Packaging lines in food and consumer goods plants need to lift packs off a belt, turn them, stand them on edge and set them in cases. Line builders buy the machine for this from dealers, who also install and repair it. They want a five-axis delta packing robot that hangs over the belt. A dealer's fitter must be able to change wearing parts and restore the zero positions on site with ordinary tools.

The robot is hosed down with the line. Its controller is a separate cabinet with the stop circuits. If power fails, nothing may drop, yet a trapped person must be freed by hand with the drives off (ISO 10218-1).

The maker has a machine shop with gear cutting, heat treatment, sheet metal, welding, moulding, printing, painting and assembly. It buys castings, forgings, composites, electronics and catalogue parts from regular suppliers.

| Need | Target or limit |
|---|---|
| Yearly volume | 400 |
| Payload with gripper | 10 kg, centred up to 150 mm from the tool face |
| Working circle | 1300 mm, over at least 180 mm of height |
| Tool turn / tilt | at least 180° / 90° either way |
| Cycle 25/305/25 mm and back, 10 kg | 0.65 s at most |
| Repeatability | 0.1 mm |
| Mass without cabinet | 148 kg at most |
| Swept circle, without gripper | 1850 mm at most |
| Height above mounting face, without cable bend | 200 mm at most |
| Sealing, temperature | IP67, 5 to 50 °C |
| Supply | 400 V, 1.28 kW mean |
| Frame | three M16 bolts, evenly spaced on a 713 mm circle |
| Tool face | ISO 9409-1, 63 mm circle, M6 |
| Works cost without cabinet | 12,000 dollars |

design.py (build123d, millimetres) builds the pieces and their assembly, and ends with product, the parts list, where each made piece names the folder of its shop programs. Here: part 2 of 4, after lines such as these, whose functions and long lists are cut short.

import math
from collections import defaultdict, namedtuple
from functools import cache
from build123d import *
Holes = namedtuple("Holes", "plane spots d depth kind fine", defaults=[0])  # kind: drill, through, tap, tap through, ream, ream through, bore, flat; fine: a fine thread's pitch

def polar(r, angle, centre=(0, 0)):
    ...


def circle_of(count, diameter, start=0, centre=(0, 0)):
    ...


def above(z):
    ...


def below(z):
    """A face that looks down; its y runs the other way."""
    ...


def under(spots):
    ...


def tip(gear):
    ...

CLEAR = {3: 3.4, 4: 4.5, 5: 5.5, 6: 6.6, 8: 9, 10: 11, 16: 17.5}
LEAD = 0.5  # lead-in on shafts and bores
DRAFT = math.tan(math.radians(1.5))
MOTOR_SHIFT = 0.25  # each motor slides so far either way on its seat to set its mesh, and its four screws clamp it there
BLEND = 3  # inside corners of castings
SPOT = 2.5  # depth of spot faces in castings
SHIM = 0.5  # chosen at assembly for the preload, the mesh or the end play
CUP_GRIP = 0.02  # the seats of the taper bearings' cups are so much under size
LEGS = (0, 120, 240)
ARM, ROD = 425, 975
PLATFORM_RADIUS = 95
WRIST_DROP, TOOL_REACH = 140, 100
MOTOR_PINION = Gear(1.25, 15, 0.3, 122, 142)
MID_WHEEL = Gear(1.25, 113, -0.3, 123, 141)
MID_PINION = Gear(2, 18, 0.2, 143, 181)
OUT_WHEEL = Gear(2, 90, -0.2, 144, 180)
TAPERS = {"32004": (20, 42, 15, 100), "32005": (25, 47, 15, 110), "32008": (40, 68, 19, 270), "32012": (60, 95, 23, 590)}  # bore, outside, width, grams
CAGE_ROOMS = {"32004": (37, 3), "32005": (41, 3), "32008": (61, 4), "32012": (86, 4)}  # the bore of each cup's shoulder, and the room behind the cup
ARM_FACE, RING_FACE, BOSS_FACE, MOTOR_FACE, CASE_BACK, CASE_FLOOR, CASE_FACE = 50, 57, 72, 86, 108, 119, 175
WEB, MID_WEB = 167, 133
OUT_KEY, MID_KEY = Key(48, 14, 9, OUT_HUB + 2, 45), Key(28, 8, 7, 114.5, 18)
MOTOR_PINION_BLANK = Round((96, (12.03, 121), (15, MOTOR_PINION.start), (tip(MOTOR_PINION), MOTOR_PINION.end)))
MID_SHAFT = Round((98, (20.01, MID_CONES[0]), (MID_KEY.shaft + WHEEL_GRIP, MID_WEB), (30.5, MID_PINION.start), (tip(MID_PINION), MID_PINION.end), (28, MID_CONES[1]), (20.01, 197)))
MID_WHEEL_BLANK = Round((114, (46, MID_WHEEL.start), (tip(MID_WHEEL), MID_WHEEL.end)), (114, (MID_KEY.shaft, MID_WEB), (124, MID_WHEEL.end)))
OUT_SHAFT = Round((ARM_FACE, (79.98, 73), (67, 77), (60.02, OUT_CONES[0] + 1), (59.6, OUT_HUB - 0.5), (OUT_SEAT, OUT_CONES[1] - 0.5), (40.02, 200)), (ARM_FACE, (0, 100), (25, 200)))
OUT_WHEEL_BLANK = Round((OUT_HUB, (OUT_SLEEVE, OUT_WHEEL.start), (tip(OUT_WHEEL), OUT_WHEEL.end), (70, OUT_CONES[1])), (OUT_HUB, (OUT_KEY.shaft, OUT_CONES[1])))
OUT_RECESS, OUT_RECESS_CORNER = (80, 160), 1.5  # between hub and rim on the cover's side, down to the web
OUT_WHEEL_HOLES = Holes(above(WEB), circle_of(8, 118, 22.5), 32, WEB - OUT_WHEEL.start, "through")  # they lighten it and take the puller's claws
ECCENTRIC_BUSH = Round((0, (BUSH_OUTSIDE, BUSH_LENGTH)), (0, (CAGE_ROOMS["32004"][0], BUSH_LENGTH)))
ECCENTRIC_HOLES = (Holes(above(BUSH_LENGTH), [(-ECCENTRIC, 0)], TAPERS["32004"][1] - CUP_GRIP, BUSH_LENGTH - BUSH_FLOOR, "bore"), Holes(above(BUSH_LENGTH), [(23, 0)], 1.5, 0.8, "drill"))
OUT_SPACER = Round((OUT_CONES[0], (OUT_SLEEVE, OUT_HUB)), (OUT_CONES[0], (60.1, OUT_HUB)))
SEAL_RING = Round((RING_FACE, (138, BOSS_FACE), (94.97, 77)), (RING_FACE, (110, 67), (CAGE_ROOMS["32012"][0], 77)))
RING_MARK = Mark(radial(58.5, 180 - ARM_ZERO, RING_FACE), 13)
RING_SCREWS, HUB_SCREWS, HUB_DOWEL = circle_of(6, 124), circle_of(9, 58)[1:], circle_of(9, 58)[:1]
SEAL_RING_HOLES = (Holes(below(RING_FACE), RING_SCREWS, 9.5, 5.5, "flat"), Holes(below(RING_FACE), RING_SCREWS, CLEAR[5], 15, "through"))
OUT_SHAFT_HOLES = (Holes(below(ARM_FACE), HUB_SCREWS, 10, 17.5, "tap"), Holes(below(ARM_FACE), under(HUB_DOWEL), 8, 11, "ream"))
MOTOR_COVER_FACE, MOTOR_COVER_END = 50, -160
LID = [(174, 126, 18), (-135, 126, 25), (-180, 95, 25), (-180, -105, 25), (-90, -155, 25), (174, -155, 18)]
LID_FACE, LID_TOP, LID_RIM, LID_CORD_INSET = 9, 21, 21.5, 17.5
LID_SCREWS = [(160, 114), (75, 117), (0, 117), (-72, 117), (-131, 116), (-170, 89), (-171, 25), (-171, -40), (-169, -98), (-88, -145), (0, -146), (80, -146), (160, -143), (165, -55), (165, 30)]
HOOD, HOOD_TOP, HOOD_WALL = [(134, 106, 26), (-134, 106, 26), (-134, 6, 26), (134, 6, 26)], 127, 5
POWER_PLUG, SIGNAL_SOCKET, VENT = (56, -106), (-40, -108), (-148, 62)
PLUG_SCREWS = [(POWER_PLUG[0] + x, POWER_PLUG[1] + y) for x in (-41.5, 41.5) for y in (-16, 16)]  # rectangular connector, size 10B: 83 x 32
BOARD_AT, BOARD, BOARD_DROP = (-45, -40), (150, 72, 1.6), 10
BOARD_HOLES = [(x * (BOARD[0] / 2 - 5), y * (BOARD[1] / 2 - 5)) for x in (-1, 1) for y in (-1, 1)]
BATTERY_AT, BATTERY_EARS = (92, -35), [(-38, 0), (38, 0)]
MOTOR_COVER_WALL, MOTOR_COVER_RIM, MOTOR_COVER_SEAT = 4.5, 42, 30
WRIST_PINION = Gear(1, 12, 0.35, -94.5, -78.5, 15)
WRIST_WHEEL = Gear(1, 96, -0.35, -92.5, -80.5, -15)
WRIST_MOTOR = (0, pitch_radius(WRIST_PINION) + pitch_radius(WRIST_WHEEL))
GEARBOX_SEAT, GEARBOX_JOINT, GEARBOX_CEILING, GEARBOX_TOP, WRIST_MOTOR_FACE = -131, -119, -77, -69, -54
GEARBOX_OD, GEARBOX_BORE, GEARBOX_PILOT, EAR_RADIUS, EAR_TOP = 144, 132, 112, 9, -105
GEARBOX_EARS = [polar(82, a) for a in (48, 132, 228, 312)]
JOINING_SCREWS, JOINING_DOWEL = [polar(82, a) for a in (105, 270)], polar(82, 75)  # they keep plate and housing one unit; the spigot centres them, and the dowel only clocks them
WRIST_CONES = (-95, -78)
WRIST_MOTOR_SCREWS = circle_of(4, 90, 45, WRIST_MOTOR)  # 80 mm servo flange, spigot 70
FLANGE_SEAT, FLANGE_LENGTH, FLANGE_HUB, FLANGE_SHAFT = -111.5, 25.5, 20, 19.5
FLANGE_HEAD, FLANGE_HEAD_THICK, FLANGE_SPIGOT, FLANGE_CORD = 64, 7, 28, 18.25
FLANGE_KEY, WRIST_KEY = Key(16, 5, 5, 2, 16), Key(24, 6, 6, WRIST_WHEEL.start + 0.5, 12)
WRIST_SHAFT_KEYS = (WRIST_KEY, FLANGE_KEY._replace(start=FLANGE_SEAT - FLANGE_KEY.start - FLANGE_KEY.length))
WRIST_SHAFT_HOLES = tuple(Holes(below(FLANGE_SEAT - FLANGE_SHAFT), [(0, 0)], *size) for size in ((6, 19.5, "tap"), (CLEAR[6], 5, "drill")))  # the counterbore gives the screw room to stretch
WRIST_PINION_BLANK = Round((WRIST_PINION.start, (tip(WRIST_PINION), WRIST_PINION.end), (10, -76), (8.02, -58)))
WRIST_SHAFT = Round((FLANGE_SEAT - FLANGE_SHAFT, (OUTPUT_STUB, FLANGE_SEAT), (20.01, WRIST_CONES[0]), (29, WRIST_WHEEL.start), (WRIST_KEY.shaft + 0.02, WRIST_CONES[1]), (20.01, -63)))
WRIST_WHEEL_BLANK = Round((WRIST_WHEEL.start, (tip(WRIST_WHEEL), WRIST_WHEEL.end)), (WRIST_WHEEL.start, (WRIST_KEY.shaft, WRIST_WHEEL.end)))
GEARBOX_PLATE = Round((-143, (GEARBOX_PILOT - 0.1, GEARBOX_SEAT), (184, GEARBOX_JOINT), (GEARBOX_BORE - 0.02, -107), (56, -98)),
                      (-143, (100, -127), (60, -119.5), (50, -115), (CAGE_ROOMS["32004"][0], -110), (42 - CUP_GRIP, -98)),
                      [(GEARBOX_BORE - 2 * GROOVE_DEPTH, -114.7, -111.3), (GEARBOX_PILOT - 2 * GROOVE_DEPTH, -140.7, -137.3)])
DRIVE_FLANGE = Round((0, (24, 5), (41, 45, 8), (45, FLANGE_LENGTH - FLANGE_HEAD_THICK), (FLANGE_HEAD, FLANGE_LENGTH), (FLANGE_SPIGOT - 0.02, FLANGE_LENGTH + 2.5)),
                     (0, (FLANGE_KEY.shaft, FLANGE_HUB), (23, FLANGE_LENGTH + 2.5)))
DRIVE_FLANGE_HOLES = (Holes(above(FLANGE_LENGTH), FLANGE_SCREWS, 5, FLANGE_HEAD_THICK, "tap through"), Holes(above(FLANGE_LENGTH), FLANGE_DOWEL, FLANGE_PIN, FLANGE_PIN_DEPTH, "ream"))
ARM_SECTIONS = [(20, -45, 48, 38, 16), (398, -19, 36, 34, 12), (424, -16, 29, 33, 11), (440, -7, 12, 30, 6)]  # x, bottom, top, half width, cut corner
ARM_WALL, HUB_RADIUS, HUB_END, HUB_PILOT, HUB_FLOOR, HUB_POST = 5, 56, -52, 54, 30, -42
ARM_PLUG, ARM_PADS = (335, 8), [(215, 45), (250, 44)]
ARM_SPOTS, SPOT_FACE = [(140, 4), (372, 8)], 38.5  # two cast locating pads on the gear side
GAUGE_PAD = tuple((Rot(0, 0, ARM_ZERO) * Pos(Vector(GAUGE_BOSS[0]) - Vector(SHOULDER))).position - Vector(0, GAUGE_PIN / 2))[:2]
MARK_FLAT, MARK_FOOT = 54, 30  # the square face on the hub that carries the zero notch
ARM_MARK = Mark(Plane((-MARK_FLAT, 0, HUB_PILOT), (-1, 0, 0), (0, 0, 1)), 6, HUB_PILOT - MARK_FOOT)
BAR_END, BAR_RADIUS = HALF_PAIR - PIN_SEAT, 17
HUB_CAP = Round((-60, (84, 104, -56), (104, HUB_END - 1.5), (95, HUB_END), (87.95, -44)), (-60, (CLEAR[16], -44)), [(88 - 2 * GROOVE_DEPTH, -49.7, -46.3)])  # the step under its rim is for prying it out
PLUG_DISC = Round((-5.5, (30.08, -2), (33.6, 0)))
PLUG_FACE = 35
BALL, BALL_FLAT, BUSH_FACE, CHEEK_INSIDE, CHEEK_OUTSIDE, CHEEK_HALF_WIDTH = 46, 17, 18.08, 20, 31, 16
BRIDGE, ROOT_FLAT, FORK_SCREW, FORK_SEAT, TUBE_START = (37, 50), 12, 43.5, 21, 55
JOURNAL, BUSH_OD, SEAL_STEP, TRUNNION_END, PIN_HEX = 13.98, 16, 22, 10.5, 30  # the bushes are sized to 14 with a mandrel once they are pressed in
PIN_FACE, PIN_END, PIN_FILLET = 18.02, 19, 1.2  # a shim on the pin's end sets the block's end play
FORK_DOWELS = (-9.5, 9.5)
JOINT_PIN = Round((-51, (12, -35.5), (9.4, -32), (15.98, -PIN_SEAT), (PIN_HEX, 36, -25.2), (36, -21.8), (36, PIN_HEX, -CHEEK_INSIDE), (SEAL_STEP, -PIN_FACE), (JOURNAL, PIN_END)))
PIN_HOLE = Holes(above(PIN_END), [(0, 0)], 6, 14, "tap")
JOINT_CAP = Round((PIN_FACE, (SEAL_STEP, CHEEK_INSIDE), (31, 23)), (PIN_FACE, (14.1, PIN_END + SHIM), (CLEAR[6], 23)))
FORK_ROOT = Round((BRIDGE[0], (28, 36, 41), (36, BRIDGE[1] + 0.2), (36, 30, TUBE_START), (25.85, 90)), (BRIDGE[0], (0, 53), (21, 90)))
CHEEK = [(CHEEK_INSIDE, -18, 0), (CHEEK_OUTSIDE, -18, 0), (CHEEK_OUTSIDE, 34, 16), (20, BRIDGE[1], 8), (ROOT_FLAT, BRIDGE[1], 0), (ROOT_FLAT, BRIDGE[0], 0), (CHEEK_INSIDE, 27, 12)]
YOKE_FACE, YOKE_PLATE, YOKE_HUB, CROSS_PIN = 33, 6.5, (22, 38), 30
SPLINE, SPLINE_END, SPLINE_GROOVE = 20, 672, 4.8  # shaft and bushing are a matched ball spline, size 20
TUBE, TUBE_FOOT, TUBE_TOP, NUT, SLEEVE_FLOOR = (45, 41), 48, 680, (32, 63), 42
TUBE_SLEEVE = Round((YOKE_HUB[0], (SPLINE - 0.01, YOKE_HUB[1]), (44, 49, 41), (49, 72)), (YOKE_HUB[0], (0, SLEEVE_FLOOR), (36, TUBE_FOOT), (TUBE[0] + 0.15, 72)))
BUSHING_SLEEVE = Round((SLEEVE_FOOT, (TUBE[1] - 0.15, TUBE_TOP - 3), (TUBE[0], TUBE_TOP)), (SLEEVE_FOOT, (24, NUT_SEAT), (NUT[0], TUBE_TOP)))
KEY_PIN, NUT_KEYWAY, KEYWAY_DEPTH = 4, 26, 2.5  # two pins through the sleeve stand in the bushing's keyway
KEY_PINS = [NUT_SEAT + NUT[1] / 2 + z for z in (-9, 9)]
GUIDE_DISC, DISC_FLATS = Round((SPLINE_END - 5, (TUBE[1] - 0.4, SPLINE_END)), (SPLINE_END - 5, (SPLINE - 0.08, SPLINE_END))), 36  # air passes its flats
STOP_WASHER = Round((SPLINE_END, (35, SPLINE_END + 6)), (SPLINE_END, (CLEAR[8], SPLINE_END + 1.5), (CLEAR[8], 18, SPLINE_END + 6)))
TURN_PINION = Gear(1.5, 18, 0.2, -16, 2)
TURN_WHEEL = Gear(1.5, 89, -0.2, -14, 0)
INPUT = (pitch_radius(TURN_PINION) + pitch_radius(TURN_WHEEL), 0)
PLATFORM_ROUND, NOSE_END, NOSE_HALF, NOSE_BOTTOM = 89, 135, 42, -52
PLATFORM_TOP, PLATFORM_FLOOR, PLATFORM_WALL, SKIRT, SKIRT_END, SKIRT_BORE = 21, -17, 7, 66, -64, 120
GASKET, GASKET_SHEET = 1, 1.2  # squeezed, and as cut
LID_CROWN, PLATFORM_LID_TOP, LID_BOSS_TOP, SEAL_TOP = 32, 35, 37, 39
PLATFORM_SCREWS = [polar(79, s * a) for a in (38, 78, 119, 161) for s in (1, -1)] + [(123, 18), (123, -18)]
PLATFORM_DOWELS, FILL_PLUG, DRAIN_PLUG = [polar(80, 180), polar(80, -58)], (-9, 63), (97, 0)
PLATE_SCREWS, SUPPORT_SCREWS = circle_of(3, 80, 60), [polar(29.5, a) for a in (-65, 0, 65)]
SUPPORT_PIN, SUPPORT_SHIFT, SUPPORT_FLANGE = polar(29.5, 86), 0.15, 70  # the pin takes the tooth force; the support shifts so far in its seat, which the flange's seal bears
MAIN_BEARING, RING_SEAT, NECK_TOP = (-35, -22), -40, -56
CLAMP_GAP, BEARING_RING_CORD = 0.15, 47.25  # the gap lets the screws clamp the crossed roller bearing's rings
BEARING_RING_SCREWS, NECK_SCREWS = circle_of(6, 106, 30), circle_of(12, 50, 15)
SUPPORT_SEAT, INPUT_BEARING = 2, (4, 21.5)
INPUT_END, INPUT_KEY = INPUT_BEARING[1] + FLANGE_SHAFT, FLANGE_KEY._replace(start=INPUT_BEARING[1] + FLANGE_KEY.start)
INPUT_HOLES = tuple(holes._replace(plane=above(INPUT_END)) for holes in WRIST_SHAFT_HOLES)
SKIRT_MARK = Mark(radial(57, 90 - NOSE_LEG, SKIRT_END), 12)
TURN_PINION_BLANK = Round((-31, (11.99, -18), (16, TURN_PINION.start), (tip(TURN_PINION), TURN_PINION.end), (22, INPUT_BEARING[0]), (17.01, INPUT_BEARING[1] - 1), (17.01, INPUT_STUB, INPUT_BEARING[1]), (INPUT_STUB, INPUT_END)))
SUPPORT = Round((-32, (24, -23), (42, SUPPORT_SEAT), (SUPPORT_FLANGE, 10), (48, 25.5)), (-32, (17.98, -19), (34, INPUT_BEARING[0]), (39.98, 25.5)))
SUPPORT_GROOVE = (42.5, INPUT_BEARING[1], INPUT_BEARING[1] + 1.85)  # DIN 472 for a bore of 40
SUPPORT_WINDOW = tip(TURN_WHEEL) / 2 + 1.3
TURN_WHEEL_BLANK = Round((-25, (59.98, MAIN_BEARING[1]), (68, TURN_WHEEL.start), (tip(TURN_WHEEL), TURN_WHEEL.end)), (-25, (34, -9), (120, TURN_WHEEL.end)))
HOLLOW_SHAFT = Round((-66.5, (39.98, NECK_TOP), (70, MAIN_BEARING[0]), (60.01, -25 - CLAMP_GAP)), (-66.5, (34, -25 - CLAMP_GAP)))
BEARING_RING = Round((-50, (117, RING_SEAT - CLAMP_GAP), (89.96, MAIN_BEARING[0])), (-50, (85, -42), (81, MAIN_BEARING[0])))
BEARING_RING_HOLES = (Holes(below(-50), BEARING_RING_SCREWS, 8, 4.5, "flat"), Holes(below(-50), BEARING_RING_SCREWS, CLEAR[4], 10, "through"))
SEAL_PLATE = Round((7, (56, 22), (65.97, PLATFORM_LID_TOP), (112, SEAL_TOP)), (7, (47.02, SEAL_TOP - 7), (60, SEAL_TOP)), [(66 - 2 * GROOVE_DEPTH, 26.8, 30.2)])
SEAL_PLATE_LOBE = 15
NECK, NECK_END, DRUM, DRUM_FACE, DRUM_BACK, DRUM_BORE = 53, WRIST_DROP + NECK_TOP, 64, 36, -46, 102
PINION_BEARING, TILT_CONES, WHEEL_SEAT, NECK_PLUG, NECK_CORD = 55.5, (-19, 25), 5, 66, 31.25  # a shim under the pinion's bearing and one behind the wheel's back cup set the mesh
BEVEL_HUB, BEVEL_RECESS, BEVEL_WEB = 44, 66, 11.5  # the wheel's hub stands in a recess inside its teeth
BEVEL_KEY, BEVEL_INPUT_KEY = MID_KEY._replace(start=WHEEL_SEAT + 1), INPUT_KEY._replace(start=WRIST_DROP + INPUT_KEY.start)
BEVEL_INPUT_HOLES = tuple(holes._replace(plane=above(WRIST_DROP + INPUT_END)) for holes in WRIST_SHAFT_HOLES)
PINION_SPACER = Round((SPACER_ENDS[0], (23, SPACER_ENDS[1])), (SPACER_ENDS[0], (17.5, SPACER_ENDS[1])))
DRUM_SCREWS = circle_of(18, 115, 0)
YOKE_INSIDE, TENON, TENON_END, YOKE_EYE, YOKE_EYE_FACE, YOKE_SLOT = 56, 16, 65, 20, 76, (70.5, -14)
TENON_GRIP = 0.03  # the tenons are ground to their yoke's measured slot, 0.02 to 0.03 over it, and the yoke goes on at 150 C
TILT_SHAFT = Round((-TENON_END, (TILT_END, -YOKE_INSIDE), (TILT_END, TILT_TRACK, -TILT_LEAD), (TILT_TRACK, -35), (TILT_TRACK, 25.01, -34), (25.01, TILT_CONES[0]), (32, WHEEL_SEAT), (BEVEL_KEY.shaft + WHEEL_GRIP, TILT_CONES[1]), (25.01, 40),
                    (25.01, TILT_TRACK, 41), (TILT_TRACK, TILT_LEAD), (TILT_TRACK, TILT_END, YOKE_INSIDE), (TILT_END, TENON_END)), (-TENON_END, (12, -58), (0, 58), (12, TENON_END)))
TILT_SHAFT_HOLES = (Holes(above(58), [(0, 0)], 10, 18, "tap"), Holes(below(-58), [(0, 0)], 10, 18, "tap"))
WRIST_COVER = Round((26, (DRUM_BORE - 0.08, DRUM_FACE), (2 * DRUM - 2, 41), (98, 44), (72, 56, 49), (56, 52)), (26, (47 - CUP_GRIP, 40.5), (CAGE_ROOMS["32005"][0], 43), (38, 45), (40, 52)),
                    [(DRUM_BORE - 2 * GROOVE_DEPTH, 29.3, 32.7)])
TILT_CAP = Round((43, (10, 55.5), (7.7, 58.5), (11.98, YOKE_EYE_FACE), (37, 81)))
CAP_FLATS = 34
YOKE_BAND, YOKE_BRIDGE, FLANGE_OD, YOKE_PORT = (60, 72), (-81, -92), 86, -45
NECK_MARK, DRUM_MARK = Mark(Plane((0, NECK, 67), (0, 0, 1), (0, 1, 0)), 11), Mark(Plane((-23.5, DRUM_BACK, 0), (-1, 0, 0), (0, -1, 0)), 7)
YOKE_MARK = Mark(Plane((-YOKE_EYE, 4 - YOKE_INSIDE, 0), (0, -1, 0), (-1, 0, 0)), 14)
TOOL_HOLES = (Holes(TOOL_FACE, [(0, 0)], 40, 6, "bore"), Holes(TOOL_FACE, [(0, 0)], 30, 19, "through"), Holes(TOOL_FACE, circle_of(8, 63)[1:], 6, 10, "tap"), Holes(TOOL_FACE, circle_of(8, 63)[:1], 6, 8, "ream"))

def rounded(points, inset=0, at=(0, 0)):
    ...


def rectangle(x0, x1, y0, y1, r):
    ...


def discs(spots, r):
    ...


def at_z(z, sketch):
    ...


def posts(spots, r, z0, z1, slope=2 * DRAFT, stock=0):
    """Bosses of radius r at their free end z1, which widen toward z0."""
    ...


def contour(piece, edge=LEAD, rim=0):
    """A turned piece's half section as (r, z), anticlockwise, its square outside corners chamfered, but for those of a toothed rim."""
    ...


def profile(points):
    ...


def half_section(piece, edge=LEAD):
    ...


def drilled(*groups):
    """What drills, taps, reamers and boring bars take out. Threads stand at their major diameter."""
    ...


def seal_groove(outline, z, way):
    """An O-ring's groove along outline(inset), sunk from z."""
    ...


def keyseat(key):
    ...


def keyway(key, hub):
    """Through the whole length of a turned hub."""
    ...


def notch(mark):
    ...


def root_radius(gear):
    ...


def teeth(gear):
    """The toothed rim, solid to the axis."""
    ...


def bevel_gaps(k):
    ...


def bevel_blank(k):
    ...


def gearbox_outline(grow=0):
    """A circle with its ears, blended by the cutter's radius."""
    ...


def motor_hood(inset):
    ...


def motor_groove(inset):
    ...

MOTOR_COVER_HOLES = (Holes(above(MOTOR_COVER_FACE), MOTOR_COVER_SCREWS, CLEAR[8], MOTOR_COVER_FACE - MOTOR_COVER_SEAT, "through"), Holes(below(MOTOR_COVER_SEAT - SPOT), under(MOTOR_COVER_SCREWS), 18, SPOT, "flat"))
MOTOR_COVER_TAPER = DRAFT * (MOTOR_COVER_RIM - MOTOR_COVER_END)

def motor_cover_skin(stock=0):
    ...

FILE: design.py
@cache
def motor_cover_room(stock=0):
    with BuildPart() as room:
        loft([at_z(MOTOR_COVER_FACE + stock, motor_hood(MOTOR_COVER_WALL - 0.2)), at_z(MOTOR_COVER_END + MOTOR_COVER_WALL, motor_hood(MOTOR_COVER_WALL + MOTOR_COVER_TAPER))], ruled=True)
        fillet(room.edges().group_by(Axis.Z)[0], 15 - MOTOR_COVER_WALL)
    return room.part


@cache
def make_motor_cover():
    with BuildPart() as cover:
        add(motor_cover_skin())
        add([motor_cover_room(), seal_groove(motor_groove, MOTOR_COVER_FACE, -1), *drilled(*MOTOR_COVER_HOLES)], mode=Mode.SUBTRACT)
    return cover.part


# ---- Hood, in the base's frame
def lid_groove(inset):
    return rounded([(x, y, r + 8) for x, y, r in LID], LID_CORD_INSET + inset)


def shifted(spots, by):
    return [(x + by[0], y + by[1]) for x, y in spots]


PLUG_WINDOW, PLUG_PAD, HOOD_TAPER = rectangle(-35, 35, -17.5, 17.5, 6), rectangle(-50, 50, -24, 24, 6), DRAFT * (HOOD_TOP - LID_TOP)
HOOD_HOLES = (Holes(below(LID_FACE), under(LID_SCREWS), CLEAR[6], LID_TOP + 2 - LID_FACE, "through"), Holes(below(LID_FACE), under(shifted(BOARD_HOLES, BOARD_AT)), 3, 7, "tap"),
              Holes(below(LID_FACE), under(shifted(BATTERY_EARS, BATTERY_AT)), 4, 7.2, "tap"))
HOOD_TOP_HOLES = (Holes(above(LID_TOP + 2), PLUG_SCREWS, 4, 9, "tap"), Holes(above(LID_TOP + 2), [SIGNAL_SOCKET], 20, LID_TOP + 2 - LID_FACE, "tap through", 1.5),
                  Holes(above(LID_TOP + 2), [VENT], 12, LID_TOP + 2 - LID_FACE, "tap through", 1.5))


@cache
def hood_skin(stock=0):
    with BuildPart() as hood:
        loft([at_z(LID_FACE - stock, rounded(LID)), at_z(LID_TOP, rounded(LID, 0.4))], ruled=True)
        fillet(hood.edges().group_by(Axis.Z)[-1], 2)
        loft([at_z(LID_TOP - 1, rounded(HOOD)), at_z(HOOD_TOP, rounded(HOOD, HOOD_TAPER))], ruled=True)
        fillet(hood.edges(Select.NEW), BLEND)
        fillet(hood.edges().group_by(Axis.Z)[-1], 20)
        top = LID_TOP + 2
        add([boss for spots, r in ((LID_SCREWS, 6.5), ([SIGNAL_SOCKET], 18), ([VENT], 10)) for boss in posts(spots, r, LID_TOP - 2, top, stock=stock)])
        loft([at_z(LID_TOP - 1, rounded(PLUG_PAD, -0.3, POWER_PLUG)), at_z(top + stock, rounded(PLUG_PAD, 0.1 * stock, POWER_PLUG))], ruled=True)
    return hood.part


@cache
def hood_room(stock=0):
    with BuildPart() as room:
        loft([at_z(LID_FACE - stock, rounded(HOOD, HOOD_WALL - 0.4)), at_z(HOOD_TOP - HOOD_WALL, rounded(HOOD, HOOD_WALL + HOOD_TAPER))], ruled=True)
        fillet(room.edges().group_by(Axis.Z)[-1], 20 - HOOD_WALL)
    return room.part


@cache
def make_hood():
    with BuildPart() as hood:
        add(hood_skin())
        extrude(at_z(LID_FACE, rounded(PLUG_WINDOW, at=POWER_PLUG)), LID_TOP + 2 - LID_FACE, dir=(0, 0, 1), mode=Mode.SUBTRACT)
        add([hood_room(), seal_groove(lid_groove, LID_FACE, 1), *drilled(*HOOD_HOLES, *HOOD_TOP_HOLES)], mode=Mode.SUBTRACT)
    return hood.part


# ---- Upper arm
def arm_section(x, bottom, top, half, cut, wall=0):
    crown = DRAFT * (half - cut)
    side = [(bottom, 0, 0), (bottom + crown, -half + cut, 10), (bottom + cut * 0.8, -half, 8), (top - cut * 0.8, -half, 8), (top - crown, -half + cut, 10), (top, 0, 0)]
    small = min(1, cut / 12)
    points = [(y, z, r * small) for y, z, r in side + [(y, -z, r) for y, z, r in side[-2:0:-1]]]
    return Plane.YZ.offset(x) * rounded(points, wall)


def pin_holes(plane, spot):
    return Holes(plane, [spot], 16, 5.5, "bore"), Holes(plane.offset(-5.5), [spot], 12, 21.5, "tap")


def plug_holes(plane, spot):
    return Holes(plane.offset(1), [spot], 34, 3, "flat"), Holes(plane.offset(-2), [spot], 30, 6, "bore")


ARM_GEAR_SIDE = (Holes(above(HUB_PILOT), [(0, 0)], 80, HUB_PILOT - ARM_FACE, "bore"), Holes(above(ARM_FACE), HUB_SCREWS, CLEAR[10], ARM_FACE - HUB_FLOOR, "through"),
                 Holes(above(ARM_FACE), HUB_DOWEL, 8.02, 11, "ream"), *pin_holes(above(BAR_END), (ARM, 0)), *plug_holes(above(PLUG_FACE), ARM_PLUG))
ARM_CAP_SIDE = (Holes(below(HUB_END), [(0, 0)], 88, 9, "bore"), Holes(below(HUB_FLOOR - 3), HUB_SCREWS, 18, 3, "flat"), Holes(below(HUB_POST), [(0, 0)], 16, 20, "tap"),
                *pin_holes(below(-BAR_END), (ARM, 0)), *plug_holes(below(-PLUG_FACE), under([ARM_PLUG])[0]))
ARM_TOP_SIDE = tuple(Holes(Plane((x, y, 0), (1, 0, 0), (0, 1, 0)), [(0, 0)], 6, 9, "tap through") for x, y in ARM_PADS)
GAUGE_FACE = Holes(Plane((GAUGE_PAD[0], GAUGE_PAD[1] + 2, 0), (1, 0, 0), (0, 1, 0)), [(0, 0)], 19, 2, "flat")


@cache
def arm_skin(stock=0):
    with BuildPart() as skin:
        loft([arm_section(*row) for row in ARM_SECTIONS], ruled=True)
        revolve(profile([(0, HUB_END - stock), (HUB_RADIUS - 3 - stock / 3, HUB_END - stock), (HUB_RADIUS - 1, HUB_END + 6), (HUB_RADIUS + 0.5, 0), (HUB_RADIUS - 0.6, 41), (HUB_RADIUS - 6 - 0.42 * stock, HUB_PILOT + stock), (0, HUB_PILOT + stock)]), Axis.Z)
        fillet(skin.edges(Select.NEW), BLEND)
        bar = [(0, BAR_END + stock), (BAR_RADIUS, BAR_END + stock), (BAR_RADIUS + 0.6, 48), (BAR_RADIUS + 1.8, 40), (BAR_RADIUS + 4.5, 33), (BAR_RADIUS + 5.5, 0)]
        revolve(Pos(ARM, 0, 0) * profile(bar + [(r, -z) for r, z in bar[-2::-1]]), Axis((ARM, 0, 0), (0, 0, 1)))
        for x, y in [*ARM_PADS, GAUGE_PAD]:
            add(Solid.make_cone(11, 8 - stock / 2, 6 + stock, Plane((x, y - 6, 0), (1, 0, 0), (0, 1, 0))))
        for spot, drop in zip(ARM_SPOTS, (0, 2.5)):
            add(posts([spot], 6, SPOT_FACE - drop - 3, SPOT_FACE - drop, 0.6))
    return skin.part


@cache
def arm_room(stock=0):
    first, last = ARM_SECTIONS[:2]
    with BuildPart() as room:
        loft([arm_section(*(a + (b - a) * share for a, b in zip(first, last)), ARM_WALL) for share in (0.03, 0.96)], ruled=True)
        extrude(at_z(HUB_FLOOR - 2, discs([(0, 0)], HUB_RADIUS - 8)), 12, dir=(0, 0, 1), mode=Mode.SUBTRACT)
        revolve(profile([(0, HUB_END - stock), (42, HUB_END - stock), (42, HUB_END + 10), (47, HUB_END + 16), (47, HUB_FLOOR - 8), (42, HUB_FLOOR - 2), (17, HUB_FLOOR - 2), (14, HUB_POST - stock), (0, HUB_POST - stock)]), Axis.Z)
    return room.part


@cache
def make_upper_arm():
    with BuildPart() as arm:
        add(arm_skin())
        add(arm_room(), mode=Mode.SUBTRACT)
        extrude(at_z(MARK_FOOT, rounded(rectangle(-2 * MARK_FLAT, -MARK_FLAT, -20, 20, 0))), HUB_PILOT, dir=(0, 0, 1), mode=Mode.SUBTRACT)
        add([notch(ARM_MARK), *drilled(*ARM_GEAR_SIDE, *ARM_CAP_SIDE, *ARM_TOP_SIDE, GAUGE_FACE)], mode=Mode.SUBTRACT)
    return arm.part


# ---- Upper gearbox
def motor_block(inset):
    return rounded(rectangle(-41, 41, -41, 41, 9), inset, WRIST_MOTOR)


WRIST_CUP = WRIST_CONES[1] + TAPERS["32004"][2] + SHIM
GEARBOX_INSIDE = (Holes(below(GEARBOX_JOINT), [(0, 0)], GEARBOX_BORE, GEARBOX_CEILING - GEARBOX_JOINT, "bore"), Holes(below(GEARBOX_CEILING), [(0, 0)], 42 - CUP_GRIP, WRIST_CUP - GEARBOX_CEILING, "bore"),
                  Holes(below(GEARBOX_JOINT), GEARBOX_EARS, CLEAR[6], EAR_TOP - GEARBOX_JOINT, "through"), Holes(below(WRIST_CUP), [(0, 0)], CAGE_ROOMS["32004"][0], CAGE_ROOMS["32004"][1] - SHIM, "flat"),
                  Holes(below(GEARBOX_JOINT), under(JOINING_SCREWS), 5, 11, "tap"), Holes(below(GEARBOX_JOINT), under([JOINING_DOWEL]), 5.1, 6.5, "drill"))
GEARBOX_OUTSIDE = (Holes(above(WRIST_MOTOR_FACE), [WRIST_MOTOR], 70 + 2 * MOTOR_SHIFT, 3.1, "bore"), Holes(above(WRIST_MOTOR_FACE - 3.1), [WRIST_MOTOR], 24, WRIST_MOTOR_FACE - 3.1 - GEARBOX_CEILING, "flat"),
                   Holes(above(WRIST_MOTOR_FACE), WRIST_MOTOR_SCREWS, 5, 12, "tap"), Holes(above(EAR_TOP + SPOT), GEARBOX_EARS, 12, SPOT, "flat"))
JOINT_DATUM, BORE_DATUM, PLATE_SPIGOT = [GEARBOX_BORE / 2 + 3, 0, GEARBOX_JOINT], [GEARBOX_BORE / 2, 0, GEARBOX_JOINT + 5], [GEARBOX_PLATE.outside[3][0] / 2, 0, GEARBOX_JOINT + 2]
PLATE_SEAT = Holes(above(GEARBOX_PLATE.inside[-1][1]), [(0, 0)], GEARBOX_PLATE.inside[-1][0], GEARBOX_PLATE.inside[-1][1] - GEARBOX_PLATE.inside[-2][1], "bore")
PLATE_HOLES = (*(Holes(below(GEARBOX_SEAT), under(spots), d, GEARBOX_JOINT - GEARBOX_SEAT, kind) for spots, d, kind in ((GEARBOX_EARS, CLEAR[6], "through"), (JOINING_SCREWS, CLEAR[5], "through"), ([JOINING_DOWEL], 5, "ream through"))),
               Holes(below(GEARBOX_SEAT), under(JOINING_SCREWS), 9.5, 5.5, "flat"))

@cache
def gearbox_skin(stock=0):
    with BuildPart() as housing:
        foot = GEARBOX_JOINT - stock
        add(posts([(0, 0)], GEARBOX_OD / 2 - 0.5, foot, GEARBOX_TOP, DRAFT))
        fillet(housing.edges().group_by(Axis.Z)[-1], 4)
        add(posts([(0, 0)], 28, GEARBOX_TOP - 1, WRIST_MOTOR_FACE - 2, 0.15))
        loft([at_z(foot, motor_block(-1.7 - DRAFT * stock)), at_z(WRIST_MOTOR_FACE + stock, motor_block(DRAFT * stock))], ruled=True)
        fillet(housing.edges(Select.NEW), 2)
        (x, y), far = GEARBOX_EARS[0], math.hypot(*GEARBOX_EARS[0]) + EAR_RADIUS
        ears = [(0, rectangle(-x - EAR_RADIUS, x + EAR_RADIUS, 30, y + EAR_RADIUS, EAR_RADIUS))]
        for angle, ear in ears + [(math.degrees(math.atan2(y, x)), rectangle(50, far, -EAR_RADIUS, EAR_RADIUS, EAR_RADIUS - 1)) for x, y in GEARBOX_EARS[2:] + JOINING_SCREWS[1:]]:
            loft([Rot(0, 0, angle) * at_z(z, rounded(ear, inset)) for z, inset in ((foot, -0.5 - 0.03 * stock), (EAR_TOP + SPOT, 0))], ruled=True)
    return housing.part


@cache
def make_gearbox_housing():
    with BuildPart() as housing:
        add(gearbox_skin())
        add(drilled(*GEARBOX_INSIDE, *GEARBOX_OUTSIDE), mode=Mode.SUBTRACT)
    return housing.part


@cache
def make_gearbox_plate():
    with BuildPart() as plate:
        revolve(half_section(GEARBOX_PLATE), Axis.Z)
        extrude(at_z(-150, gearbox_outline()), 100, dir=(0, 0, 1), mode=Mode.INTERSECT)
        add(drilled(*PLATE_HOLES), mode=Mode.SUBTRACT)
    return plate.part


# ---- Platform
def platform_plan(inset):
    nose = rounded([(NOSE_END, 22, 14), (113, NOSE_HALF, 14), (40, NOSE_HALF, 0), (40, -NOSE_HALF, 0), (113, -NOSE_HALF, 14), (NOSE_END, -22, 14)], inset)
    with BuildSketch() as plan:
        Circle(PLATFORM_ROUND - inset)
        add(nose)
        fillet([v for v in plan.vertices() if 60 < v.X < 90 and abs(abs(v.Y) - NOSE_HALF + inset) < 0.01], 12 + inset)
    return plan.sketch


def platform_inside(inset):
    with BuildSketch() as inside:
        Circle(PLATFORM_ROUND - PLATFORM_WALL - inset)
        with Locations(*PLATFORM_SCREWS[:8], *PLATFORM_DOWELS):
            Circle(7.5 + inset, mode=Mode.SUBTRACT)
    return inside.sketch


def pin_planes():
    """The faces of the six bosses, each with x away from the platform's centre."""
    return [Plane(Rot(0, 0, a) * Plane((PLATFORM_RADIUS, side * BAR_END, 0), (1, 0, 0), (0, side, 0)).location) for a in LEGS for side in (1, -1)]


PLATFORM_TOP_HOLES = (Holes(above(PLATFORM_TOP), PLATFORM_SCREWS, 6, 14, "tap"), Holes(above(PLATFORM_TOP), PLATFORM_DOWELS, 5, 9, "ream"),
                      Holes(above(PLATFORM_TOP), [INPUT], SUPPORT_FLANGE + 2 * SUPPORT_SHIFT, PLATFORM_TOP - SUPPORT_SEAT, "bore"), Holes(above(SUPPORT_SEAT), [INPUT], 47, 40, "flat"),
                      Holes(above(SUPPORT_SEAT), shifted(SUPPORT_SCREWS, INPUT), 5, 10, "tap"))
PLATFORM_LOW_HOLES = (Holes(below(SKIRT_END), [(0, 0)], SKIRT_BORE, RING_SEAT - SKIRT_END, "flat"), Holes(below(RING_SEAT), [(0, 0)], 90, MAIN_BEARING[1] - RING_SEAT, "bore"),
                      Holes(below(MAIN_BEARING[1]), [(0, 0)], 82, PLATFORM_FLOOR - MAIN_BEARING[1], "through"), Holes(below(RING_SEAT), BEARING_RING_SCREWS, 4, 8, "tap"),
                      Holes(below(NOSE_BOTTOM - 3), [DRAIN_PLUG], 10, 17, "tap through", 1))


SUPPORT_SLOT_DEPTH = 5.5


def support_slot():
    with BuildSketch() as slot:
        with Locations(*shifted([SUPPORT_PIN], INPUT)):
            SlotCenterToCenter(2 * SUPPORT_SHIFT, 5.04)
    return slot.sketch


@cache
def platform_skin(stock=0):
    with BuildPart() as skin:
        loft([at_z(PLATFORM_TOP + stock, platform_plan(0.6 + 0.03 * stock)), at_z(0, platform_plan(0)), at_z(-8, platform_plan(0.2))], ruled=True)
        revolve(profile([(0, -8), (PLATFORM_ROUND - 0.2, -8), (PLATFORM_ROUND - 0.6, -22), (PLATFORM_ROUND - 5, -28), (SKIRT + 3, -36), (SKIRT + 0.6, -40), (SKIRT, SKIRT_END - stock), (0, SKIRT_END - stock)]), Axis.Z)
        nose = lambda end, half, flat: rounded([(end, flat, 14), (end - 22, half, 14), (30, half, 0), (30, -half, 0), (end - 22, -half, 14), (end, -flat, 14)], 0.2)
        loft([at_z(-8, nose(NOSE_END, NOSE_HALF, 22)), at_z(NOSE_BOTTOM + 4, nose(119, 33, 14)), at_z(NOSE_BOTTOM, nose(115, 29, 11))], ruled=True)
        fillet(skin.edges(Select.NEW), BLEND)
        add(posts([DRAIN_PLUG], 10, NOSE_BOTTOM + 1, NOSE_BOTTOM - 3, stock=stock))
        for plane in pin_planes():
            with BuildSketch(plane.offset(stock), mode=Mode.PRIVATE) as face:
                Circle(BAR_RADIUS)
            rows = [face.sketch]
            for back, shift, wide, high in ((12, 0, BAR_RADIUS + 0.6, BAR_RADIUS + 0.3), (26, -5, 23, 19), (54, -24, 17, 21)):
                with BuildSketch(plane.offset(-back), mode=Mode.PRIVATE) as row:
                    with Locations((shift, 0)):
                        Ellipse(wide, high) if wide >= high else Ellipse(high + 0.5, high)
                rows.append(row.sketch)
            loft(rows, ruled=True)
    return skin.part


@cache
def platform_room(stock=0):
    with BuildPart() as room:
        loft([at_z(PLATFORM_TOP + stock, discs([(0, 0)], PLATFORM_ROUND - PLATFORM_WALL + 0.04 * stock)), at_z(PLATFORM_FLOOR, discs([(0, 0)], PLATFORM_ROUND - PLATFORM_WALL - 1.5))])
        add(posts(PLATFORM_SCREWS[:8] + PLATFORM_DOWELS, 7.2, PLATFORM_FLOOR - 1, PLATFORM_TOP, DRAFT, stock), mode=Mode.SUBTRACT)
    return room.part


@cache
def make_platform_housing():
    with BuildPart() as housing:
        add(platform_skin())
        add(platform_room(), mode=Mode.SUBTRACT)
        add(drilled(*PLATFORM_TOP_HOLES, *PLATFORM_LOW_HOLES, *(h for plane in pin_planes() for h in pin_holes(plane, (0, 0)))), mode=Mode.SUBTRACT)
        extrude(at_z(SUPPORT_SEAT, support_slot()), SUPPORT_SLOT_DEPTH, dir=(0, 0, -1), mode=Mode.SUBTRACT)
        add(notch(SKIRT_MARK), mode=Mode.SUBTRACT)
    return housing.part


LID_UNDERSIDE = PLATFORM_TOP + GASKET
PLATFORM_LID_HOLES = (Holes(above(PLATFORM_LID_TOP), [(0, 0)], 66, PLATFORM_LID_TOP - LID_UNDERSIDE, "bore"), Holes(above(SEAL_TOP), [INPUT], 60, 7, "bore"),
                      Holes(above(SEAL_TOP - 7), [INPUT], 52, SEAL_TOP - 7 - LID_UNDERSIDE, "through"), Holes(above(PLATFORM_LID_TOP), PLATE_SCREWS, 5, 8.6, "tap"),
                      Holes(above(LID_BOSS_TOP), PLATFORM_SCREWS, CLEAR[6], LID_BOSS_TOP - LID_UNDERSIDE, "through"), Holes(above(SEAL_TOP), [FILL_PLUG], 10, 10, "tap", 1))
PLATFORM_LID_LOW_HOLES = (Holes(below(LID_UNDERSIDE), under(PLATFORM_DOWELS), 5.02, 4.5, "ream"), Holes(below(LID_UNDERSIDE), under([FILL_PLUG]), 9, 8, "drill"))


def seal_plate_outline(grow=0):
    return rounded([(*polar(2 * (20 + SEAL_PLATE_LOBE + grow), a), SEAL_PLATE_LOBE + grow) for a in (60, 180, 300)])


@cache
def platform_lid_skin(stock=0):
    with BuildPart() as lid:
        loft([at_z(LID_UNDERSIDE - stock, platform_plan(0.4 - 0.06 * stock)), at_z(LID_CROWN - 3, platform_plan(0.7)), at_z(LID_CROWN, platform_plan(4))], ruled=True)
        loft([at_z(LID_CROWN - 1, seal_plate_outline(2.2)), at_z(PLATFORM_LID_TOP + stock, seal_plate_outline(1.6 - 0.2 * stock))], ruled=True)
        add(posts(PLATFORM_SCREWS, 6.7, LID_CROWN - 4, LID_BOSS_TOP, 0.1, stock) + posts([INPUT], 34, LID_CROWN - 1, SEAL_TOP, 0.15, stock) + posts([FILL_PLUG], 9.5, LID_CROWN - 1, SEAL_TOP, 0.1, stock))
    return lid.part


@cache
def make_platform_lid():
    with BuildPart() as lid:
        add(platform_lid_skin())
        add(drilled(*PLATFORM_LID_HOLES, *PLATFORM_LID_LOW_HOLES), mode=Mode.SUBTRACT)
    return lid.part


def gasket_outline():
    with BuildSketch() as gasket:
        add(platform_plan(0.6))
        add(platform_inside(0), mode=Mode.SUBTRACT)
        with Locations(INPUT):
            Circle(36.5, mode=Mode.SUBTRACT)
        add(discs(PLATFORM_SCREWS, CLEAR[6] / 2), mode=Mode.SUBTRACT)
        add(discs(PLATFORM_DOWELS, 2.75), mode=Mode.SUBTRACT)
    return gasket.sketch


@cache
def make_platform_gasket():
    with BuildPart() as gasket:
        extrude(gasket_outline(), GASKET_SHEET)
    return gasket.part


# ---- Wrist housing
TILT_AXIS = Plane((0, 0, 0), (1, 0, 0), (0, 1, 0))  # z toward the round cover
TILT_CUP = TILT_CONES[0] - TAPERS["32005"][2] - SHIM
WRIST_COVER_SIDE = (Holes(TILT_AXIS.offset(NECK + 1), [(0, 0)], 2 * DRUM + 1, NECK + 1 - DRUM_FACE, "flat"), Holes(TILT_AXIS.offset(DRUM_FACE), [(0, 0)], DRUM_BORE, 12, "bore"),
                    Holes(TILT_AXIS.offset(TILT_CONES[0] - 3), [(0, 0)], 47 - CUP_GRIP, TILT_CONES[0] - 3 - TILT_CUP, "bore"), Holes(TILT_AXIS.offset(DRUM_FACE), DRUM_SCREWS, 4, 8.5, "tap"),
                    Holes(TILT_AXIS.offset(TILT_CUP), [(0, 0)], CAGE_ROOMS["32005"][0], CAGE_ROOMS["32005"][1] - SHIM, "flat"))
WRIST_BACK = Plane((0, DRUM_BACK, 0), (1, 0, 0), (0, -1, 0))
WRIST_BACK_SIDE = (Holes(WRIST_BACK, [(0, 0)], 40, 7, "bore"), Holes(WRIST_BACK.offset(-7), [(0, 0)], 38, 5, "through"),
                   Holes(WRIST_BACK.offset(8), [(0, NECK_PLUG)], 14, 4, "flat"), Holes(WRIST_BACK.offset(4), [(0, NECK_PLUG)], 8, 8, "tap through", 1))
WRIST_TOP_SIDE = (Holes(above(NECK_END), [(0, 0)], 40, NECK_END - PINION_BEARING + SHIM, "bore"), Holes(above(PINION_BEARING - SHIM), [(0, 0)], 34, 12, "through"),
                  Holes(above(NECK_END), NECK_SCREWS, 5, 14.5, "tap"))


def neck_groove(inset):
    return discs([(0, 0)], NECK_CORD - inset)


def neck_rows(wall, top):
    rows = []
    for z, deep, shift in ((top, NECK, 0), (60, NECK, 0), (36, 41, -2), (8, 28, 2)):
        with BuildSketch(above(z)) as row:
            with Locations((0, shift)):
                Ellipse(NECK + 0.01 - wall, deep - wall)
        rows.append(row.sketch)
    return rows


def drum(points):
    return Solid.revolve((TILT_AXIS.location * profile(points)).face(), 360, Axis.Y)


@cache
def wrist_skin(stock=0):
    with BuildPart() as skin:
        loft(neck_rows(0, NECK_END + stock), ruled=True)
        add(drum([(0, DRUM_BACK - stock), (27 - stock / 2, DRUM_BACK - stock), (31, -38), (45, -27), (56, -13), (62, 0), (DRUM, 12), (DRUM, DRUM_FACE + stock), (0, DRUM_FACE + stock)]))
    return skin.part


@cache
def wrist_room(stock=0):
    with BuildPart() as room:
        loft(neck_rows(7, NECK_END - 8), ruled=True)
        extrude(at_z(0, rounded(rectangle(-60, 60, 16, 60, 0))), NECK_END, dir=(0, 0, 1), mode=Mode.SUBTRACT)
        add(posts([(0, 0)], 30, NECK_END, 48, DRAFT), mode=Mode.SUBTRACT)
        add(drum([(0, TILT_CONES[0] - 3), (39, TILT_CONES[0] - 3), (50, -9), (53, 0), (53, 22), (DRUM_BORE / 2 - 2, 25), (DRUM_BORE / 2 - 2, DRUM_FACE + stock), (0, DRUM_FACE + stock)]))
        add(Solid.make_cylinder(31, 30, Plane((0, TILT_CONES[0] - 3, 0), (1, 0, 0), (0, -1, 0))), mode=Mode.SUBTRACT)
    return room.part


@cache
def make_wrist_housing():
    with BuildPart() as housing:
        add(wrist_skin())
        add(wrist_room(), mode=Mode.SUBTRACT)
        add([seal_groove(neck_groove, NECK_END, -1), notch(NECK_MARK), notch(DRUM_MARK), *drilled(*WRIST_COVER_SIDE, *WRIST_BACK_SIDE, *WRIST_TOP_SIDE)], mode=Mode.SUBTRACT)
    return housing.part


# ---- Swing yoke; the tool points down its z
def eye_plane(side):
    return Plane((0, side * YOKE_EYE_FACE, 0), (1, 0, 0), (0, side, 0))


YOKE_PORT_HOLE = Holes(Plane((0, -YOKE_BAND[1] - 3, YOKE_PORT), (1, 0, 0), (0, -1, 0)), [(0, 0)], 6, YOKE_BAND[1] + 3 - YOKE_BAND[0], "tap through")  # for the tool's air fitting


def eye_hole(side):
    return Holes(eye_plane(side), [(0, 0)], 12, YOKE_EYE_FACE - TENON_END, "ream through")


def yoke_slot(grow=0):
    return rounded(rectangle(-TENON / 2, TENON / 2, -YOKE_SLOT[0], YOKE_SLOT[0], 5.5), -grow)


@cache
def yoke_casting(stock=0):
    (inside, outside), (top, bottom) = YOKE_BAND, YOKE_BRIDGE
    band = [(outside, 0, 0), (inside, 0, 0), (inside, top, 18), (-inside, top, 18), (-inside, 0, 0), (-outside, 0, 0), (-outside, bottom, 30), (outside, bottom, 30)]
    plan = [(FLANGE_OD / 2 + 4, 0, 36), (YOKE_EYE - 1, 58, 30), (YOKE_EYE - 1, 80, 0)]
    plan += [(-x, y, r) for x, y, r in plan[::-1]]
    plan += [(-x, -y, r) for x, y, r in plan[1:-1]]
    with BuildPart() as yoke:
        extrude(Plane.YZ * rounded(band), 50, both=True)
        extrude(rounded(plan), 110, dir=(0, 0, -1), mode=Mode.INTERSECT)
        fillet([e for e in yoke.edges() if min(abs(e.position_at(t).X) for t in (0, 0.5, 1)) > 18 and e.center().Z < -1 and (e.position_at(0) - e.position_at(1)).length > 0
                and not (abs(e.position_at(0).Y - e.position_at(1).Y) < 0.01 and 20 > e.length)], 2.5)
        for side in (1, -1):
            add(Solid.make_cylinder(YOKE_EYE, YOKE_EYE_FACE - YOKE_INSIDE + 2 * stock, eye_plane(side).offset(YOKE_INSIDE - YOKE_EYE_FACE - stock)))
        revolve(profile([(0, top - 0.01), (FLANGE_OD / 2 - 6, top - 0.01), (FLANGE_OD / 2, top - 4), (FLANGE_OD / 2, -TOOL_REACH + 2), (FLANGE_OD / 2 - 2, -TOOL_REACH), (FLANGE_OD / 2 - 2 - stock, -TOOL_REACH - stock), (0, -TOOL_REACH - stock)][: 7 if stock else 5] + [(0, -TOOL_REACH)][: not stock]), Axis.Z)
        add(Solid.make_cone(11, 8 - 0.75 * stock, 4 + stock, YOKE_PORT_HOLE.plane.offset(-4)))
        add(notch(YOKE_MARK), mode=Mode.SUBTRACT)
    return yoke.part


@cache
def make_swing_yoke():
    with BuildPart() as yoke:
        add(yoke_casting())
        extrude(at_z(YOKE_SLOT[1], yoke_slot()), 40, dir=(0, 0, 1), mode=Mode.SUBTRACT)
        add(drilled(*TOOL_HOLES, YOKE_PORT_HOLE, eye_hole(1), eye_hole(-1)), mode=Mode.SUBTRACT)
    return yoke.part


# ---- Fork cheek: z along the rod, x along its trunnion
def cheek_plane(x):
    return Plane((x, 0, 0), (0, 1, 0), (-1, 0, 0))


CHEEK_HOLES = (Holes(cheek_plane(ROOT_FLAT), [(0, -FORK_SCREW)], CLEAR[6], FORK_SEAT - ROOT_FLAT, "through"), Holes(cheek_plane(ROOT_FLAT), [(y, -FORK_SCREW) for y in FORK_DOWELS], 4.02, 4.5, "ream"))
CHEEK_RECESS = rectangle(-8.5, 8.5, 31, 62, 5)


def trunnion(stock=0):
    points = [(0, TRUNNION_END - stock), (JOURNAL / 2 - LEAD + stock, TRUNNION_END - stock), (JOURNAL / 2 + stock, TRUNNION_END + LEAD - stock), (JOURNAL / 2 + stock, BUSH_FACE - stock),
              (SEAL_STEP / 2, BUSH_FACE - stock), (SEAL_STEP / 2, CHEEK_INSIDE + 1), (0, CHEEK_INSIDE + 1)]
    return Solid.revolve((Plane.YZ.location * profile(points)).face(), 360, Axis.X)


@cache
def cheek_casting(stock=0):
    with BuildPart() as cheek:
        extrude(Plane.XZ * rounded(CHEEK), CHEEK_HALF_WIDTH + 1, both=True)
        with BuildSketch(Plane.YZ):
            with Locations((0, 30)):
                SlotCenterToCenter(60, 2 * CHEEK_HALF_WIDTH, rotation=90)
        extrude(amount=40, mode=Mode.INTERSECT)
        rim = [e for e in cheek.edges() if all(abs(p.Y) > CHEEK_HALF_WIDTH - 0.01 or p.Z < 0.01 for p in e.positions([0, 0.5, 1])) and e.bounding_box().size.Z + e.bounding_box().size.Y > 0.01]
        outer = [e for e in rim if e.center().X > CHEEK_INSIDE + 0.5 or e.center().Z > BRIDGE[1] - 2]
        chamfer([e for e in outer if e.bounding_box().size.Z > 0.01 or e.center().Z > 1] + [e for e in rim if abs(e.center().Z - BRIDGE[1]) < 0.01 and e not in outer], 3)
        extrude(Plane.YZ.offset(FORK_SEAT) * rounded(CHEEK_RECESS), 15, dir=(1, 0, 0), mode=Mode.SUBTRACT)
        add(trunnion(stock))
        if stock:
            extrude(cheek.faces().filter_by(Axis.X).filter_by_position(Axis.X, ROOT_FLAT - 0.01, ROOT_FLAT + 0.01)[0], stock)
    return cheek.part


@cache
def make_fork_cheek():
    with BuildPart() as cheek:
        add(cheek_casting())
        add(drilled(*CHEEK_HOLES), mode=Mode.SUBTRACT)
    return cheek.part


# ---- Turned and toothed pieces
def turned(piece, *holes, edge=LEAD, cuts=()):
    with BuildPart() as part:
        revolve(half_section(piece, edge), Axis.Z)
        if holes or cuts:
            add([*drilled(*holes), *cuts], mode=Mode.SUBTRACT)
    return part.part


def toothed(blank, gear, *holes, cuts=()):
    hub = 2 * root_radius(gear) - 0.6 * gear.module
    with BuildPart() as core:
        revolve(profile([(min(r, hub / 2), z) for r, z in contour(blank, rim=tip(gear))]), Axis.Z)
        if holes or cuts:
            add([*drilled(*holes), *cuts], mode=Mode.SUBTRACT)
    with BuildPart() as part:
        add(teeth(gear), clean=False)
        extrude(at_z(gear.start - 1, discs([(0, 0)], hub / 2)), gear.end - gear.start + 2, mode=Mode.SUBTRACT, clean=False)
        add(core.part, clean=False)
    return part.part


def across(z, reach):
    """Where a hole across a round piece starts."""
    return Plane((reach, 0, z), (0, 1, 0), (1, 0, 0))


def flats(half, z0, z1):
    return [Solid.make_box(30, 80, z1 - z0, Plane((x, -40, z0))) for x in (half, -half - 30)]


TURN_WHEEL_HOLES = Holes(above(-9), NECK_SCREWS, CLEAR[5], 16, "through")
HOLLOW_SHAFT_HOLES = Holes(above(HOLLOW_SHAFT.outside[-1][1]), NECK_SCREWS, CLEAR[5], HOLLOW_SHAFT.outside[-1][1] - NECK_TOP, "through")
SUPPORT_HOLES = (Holes(below(SUPPORT_SEAT), SUPPORT_SCREWS, CLEAR[5], 8, "through"), Holes(below(SUPPORT_SEAT), under([SUPPORT_PIN]), 4.98, 8, "ream through"))
# The M4 threads in the seal plate and the wrist cover are for jacking them off their O-rings
SEAL_PLATE_HOLES = (Holes(above(SEAL_TOP), PLATE_SCREWS, CLEAR[5], SEAL_TOP - PLATFORM_LID_TOP, "through"), Holes(above(SEAL_TOP), circle_of(3, 98, 60), 4, SEAL_TOP - PLATFORM_LID_TOP, "tap through"))
WRIST_COVER_HOLES = (Holes(above(41), DRUM_SCREWS, CLEAR[4], 41 - DRUM_FACE, "through"), Holes(above(41), circle_of(2, 115, 10), 4, 41 - DRUM_FACE, "tap through"))
ROOT_HOLES = (Holes(across(FORK_SCREW, ROOT_FLAT), [(0, 0)], 6, 2 * ROOT_FLAT, "tap through"), Holes(across(FORK_SCREW, ROOT_FLAT), [(y, 0) for y in FORK_DOWELS], 3.98, 2 * ROOT_FLAT, "ream through"))
CROSS_PIN_HOLE = Holes(across(CROSS_PIN, SPLINE / 2), [(0, 0)], 6, SPLINE, "ream through")
KEY_PIN_HOLES = [Holes(across(z, BUSHING_SLEEVE.outside[1][0] / 2), [(0, 0)], KEY_PIN - 0.02, 5, "ream through") for z in KEY_PINS]
TUBE_VENTS = Holes(across(SLEEVE_FLOOR + 2.5, 24.5), [(0, 0)], 4, 49, "through")  # the tube breathes and drains through them
SPLINE_END_HOLE = Holes(above(SPLINE_END), [(0, 0)], 8, 21, "tap")
BLOCK_BORES = [Holes(Plane(Vector(way) * BALL_FLAT, z_dir=way), [(0, 0)], BUSH_OD, 2 * BALL_FLAT, "bore") for way in ((0, 0, 1), (1, 0, 0), (0, 0, -1), (-1, 0, 0))]


def make_motor_pinion():
    return toothed(MOTOR_PINION_BLANK, MOTOR_PINION)


def make_intermediate_shaft():
    return toothed(MID_SHAFT, MID_PINION, cuts=[keyseat(MID_KEY)])


def make_intermediate_wheel():
    return toothed(MID_WHEEL_BLANK, MID_WHEEL, cuts=[keyway(MID_KEY, MID_WHEEL_BLANK)])


def output_recess():
    (hub, rim), face = (d / 2 for d in OUT_RECESS), OUT_WHEEL.end
    with BuildPart() as recess:
        with BuildSketch(Plane.XZ) as section:
            Polygon((hub - LEAD, face), (rim + LEAD, face), (rim, face - LEAD), (rim, WEB), (hub, WEB), (hub, face - LEAD), align=None)
            fillet(section.vertices().group_by(Axis.Y)[0], OUT_RECESS_CORNER)
        revolve(axis=Axis.Z)
    return recess.part


def make_output_wheel():
    return toothed(OUT_WHEEL_BLANK, OUT_WHEEL, OUT_WHEEL_HOLES, cuts=[output_recess(), keyway(OUT_KEY, OUT_WHEEL_BLANK)])


def make_output_shaft():
    return turned(OUT_SHAFT, *OUT_SHAFT_HOLES, cuts=[keyseat(OUT_KEY)])


def make_eccentric_bush():
    return turned(ECCENTRIC_BUSH, *ECCENTRIC_HOLES)


def make_output_spacer():
    return turned(OUT_SPACER)


def make_seal_ring():
    return turned(SEAL_RING, *SEAL_RING_HOLES, cuts=[notch(RING_MARK)])


def make_hub_cap():
    return turned(HUB_CAP)


def make_arm_plug():
    return turned(PLUG_DISC)


def make_helical_pinion():
    return toothed(WRIST_PINION_BLANK, WRIST_PINION)


def make_helical_wheel():
    return toothed(WRIST_WHEEL_BLANK, WRIST_WHEEL, cuts=[keyway(WRIST_KEY, WRIST_WHEEL_BLANK)])


def make_gearbox_shaft():
    return turned(WRIST_SHAFT, *WRIST_SHAFT_HOLES, cuts=[keyseat(key) for key in WRIST_SHAFT_KEYS])


def flange_groove(inset):
    return discs([(0, 0)], FLANGE_CORD - inset)

def make_drive_flange():
    return turned(DRIVE_FLANGE, *DRIVE_FLANGE_HOLES, cuts=[keyway(FLANGE_KEY, DRIVE_FLANGE), seal_groove(flange_groove, FLANGE_LENGTH, -1)])


def make_joint_pin():
    with BuildPart() as pin:
        revolve(half_section(JOINT_PIN), Axis.Z)
        fillet(pin.edges().filter_by(GeomType.CIRCLE).filter_by(lambda e: abs(e.radius - JOURNAL / 2) < 0.01).sort_by(Axis.Z)[0], PIN_FILLET)
        with BuildSketch():
            RegularPolygon(PIN_HEX / 2, 6, major_radius=False)
        extrude(amount=60, both=True, mode=Mode.INTERSECT)
        add(drilled(PIN_HOLE), mode=Mode.SUBTRACT)
    return pin.part


def make_joint_cap():
    return turned(JOINT_CAP)


def make_centre_block():
    with BuildPart() as block:
        Sphere(BALL / 2)
        Box(2 * BALL_FLAT, 2 * BALL_FLAT, 2 * BALL_FLAT, mode=Mode.INTERSECT)
        add(drilled(*BLOCK_BORES), mode=Mode.SUBTRACT)
    return block.part


def make_fork_root():
    with BuildPart() as root:
        revolve(half_section(FORK_ROOT), Axis.Z)
        add(flats(ROOT_FLAT, BRIDGE[0], BRIDGE[1] + 0.2) + drilled(*ROOT_HOLES), mode=Mode.SUBTRACT)
    return root.part


def make_tube_sleeve():
    return turned(TUBE_SLEEVE, CROSS_PIN_HOLE, TUBE_VENTS)


def make_bushing_sleeve():
    return turned(BUSHING_SLEEVE, *KEY_PIN_HOLES)


def make_stop_washer():
    return turned(STOP_WASHER)


def make_guide_disc():
    return turned(GUIDE_DISC, cuts=flats(DISC_FLATS / 2, GUIDE_DISC.outside[0], SPLINE_END))


def make_spur_pinion():
    return toothed(TURN_PINION_BLANK, TURN_PINION, *INPUT_HOLES, cuts=[keyseat(INPUT_KEY)])


def make_spur_wheel():
    return toothed(TURN_WHEEL_BLANK, TURN_WHEEL, TURN_WHEEL_HOLES)


def make_pinion_support():
    with BuildPart() as support:
        add(turned(SUPPORT, *SUPPORT_HOLES))
        d, low, high = SUPPORT_GROOVE
        extrude(at_z(low, discs([(0, 0)], d / 2)), high - low, mode=Mode.SUBTRACT)
        extrude(at_z(SUPPORT_SEAT, discs([(-INPUT[0], 0)], SUPPORT_WINDOW)), 40, dir=(0, 0, -1), mode=Mode.SUBTRACT)
    return support.part


def make_hollow_shaft():
    return turned(HOLLOW_SHAFT, HOLLOW_SHAFT_HOLES)


def bearing_ring_groove(inset):
    return discs([(0, 0)], BEARING_RING_CORD - inset)


def make_bearing_ring():
    with BuildPart() as ring:
        add(turned(BEARING_RING, *BEARING_RING_HOLES))
        add(seal_groove(bearing_ring_groove, RING_SEAT - CLAMP_GAP, -1), mode=Mode.SUBTRACT)
    return ring.part


def make_seal_plate():
    with BuildPart() as plate:
        add(turned(SEAL_PLATE, *SEAL_PLATE_HOLES))
        extrude(seal_plate_outline(), 50, dir=(0, 0, 1), mode=Mode.INTERSECT)
    return plate.part


def make_bevel_pinion():
    with BuildPart() as pinion:
        revolve(half_section(bevel_blank(0)), Axis.Z)
        add([keyseat(BEVEL_INPUT_KEY), *drilled(*BEVEL_INPUT_HOLES)], mode=Mode.SUBTRACT)
        add(bevel_gaps(0), mode=Mode.SUBTRACT, clean=False)
    return pinion.part


def make_pinion_spacer():
    return turned(PINION_SPACER)


def make_bevel_wheel():
    with BuildPart() as wheel:
        revolve(half_section(bevel_blank(1)), Axis.Z)
        with BuildSketch(below(BEVEL_WEB)):
            Circle(BEVEL_RECESS / 2)
            Circle(BEVEL_HUB / 2, mode=Mode.SUBTRACT)
        extrude(amount=BEVEL_WEB - WHEEL_SEAT, mode=Mode.SUBTRACT)
        add(keyway(BEVEL_KEY, bevel_blank(1)), mode=Mode.SUBTRACT)
        add(bevel_gaps(1), mode=Mode.SUBTRACT, clean=False)
    return wheel.part


def make_tilt_shaft():
    with BuildPart() as shaft:
        add(turned(TILT_SHAFT, *TILT_SHAFT_HOLES, cuts=[keyseat(BEVEL_KEY)]))
        add(flats((TENON + TENON_GRIP) / 2, YOKE_INSIDE, TENON_END) + flats((TENON + TENON_GRIP) / 2, -TENON_END, -YOKE_INSIDE), mode=Mode.SUBTRACT)
    return shaft.part


def make_wrist_cover():
    return turned(WRIST_COVER, *WRIST_COVER_HOLES)


def make_tilt_cap():
    with BuildPart() as cap:
        revolve(half_section(TILT_CAP), Axis.Z)
        add(flats(CAP_FLATS / 2, YOKE_EYE_FACE, YOKE_EYE_FACE + 5), mode=Mode.SUBTRACT)
    return cap.part


def make_measurement_board():
    with BuildPart() as board:
        with BuildSketch():
            RectangleRounded(*BOARD[:2], 2)
            with Locations(*BOARD_HOLES):
                Circle(1.6, mode=Mode.SUBTRACT)
        extrude(amount=BOARD[2])
    return board.part


# ---- Bought pieces
HEX_HEADS = {4: (7, 2.8), 5: (8, 3.5), 6: (10, 4), 8: (13, 5.3), 16: (24, 10)}  # across flats, height
CAP_HEADS = {4: (7, 3), 5: (8.5, 4), 6: (10, 5), 8: (13, 6), 10: (16, 8)}  # diameter, key
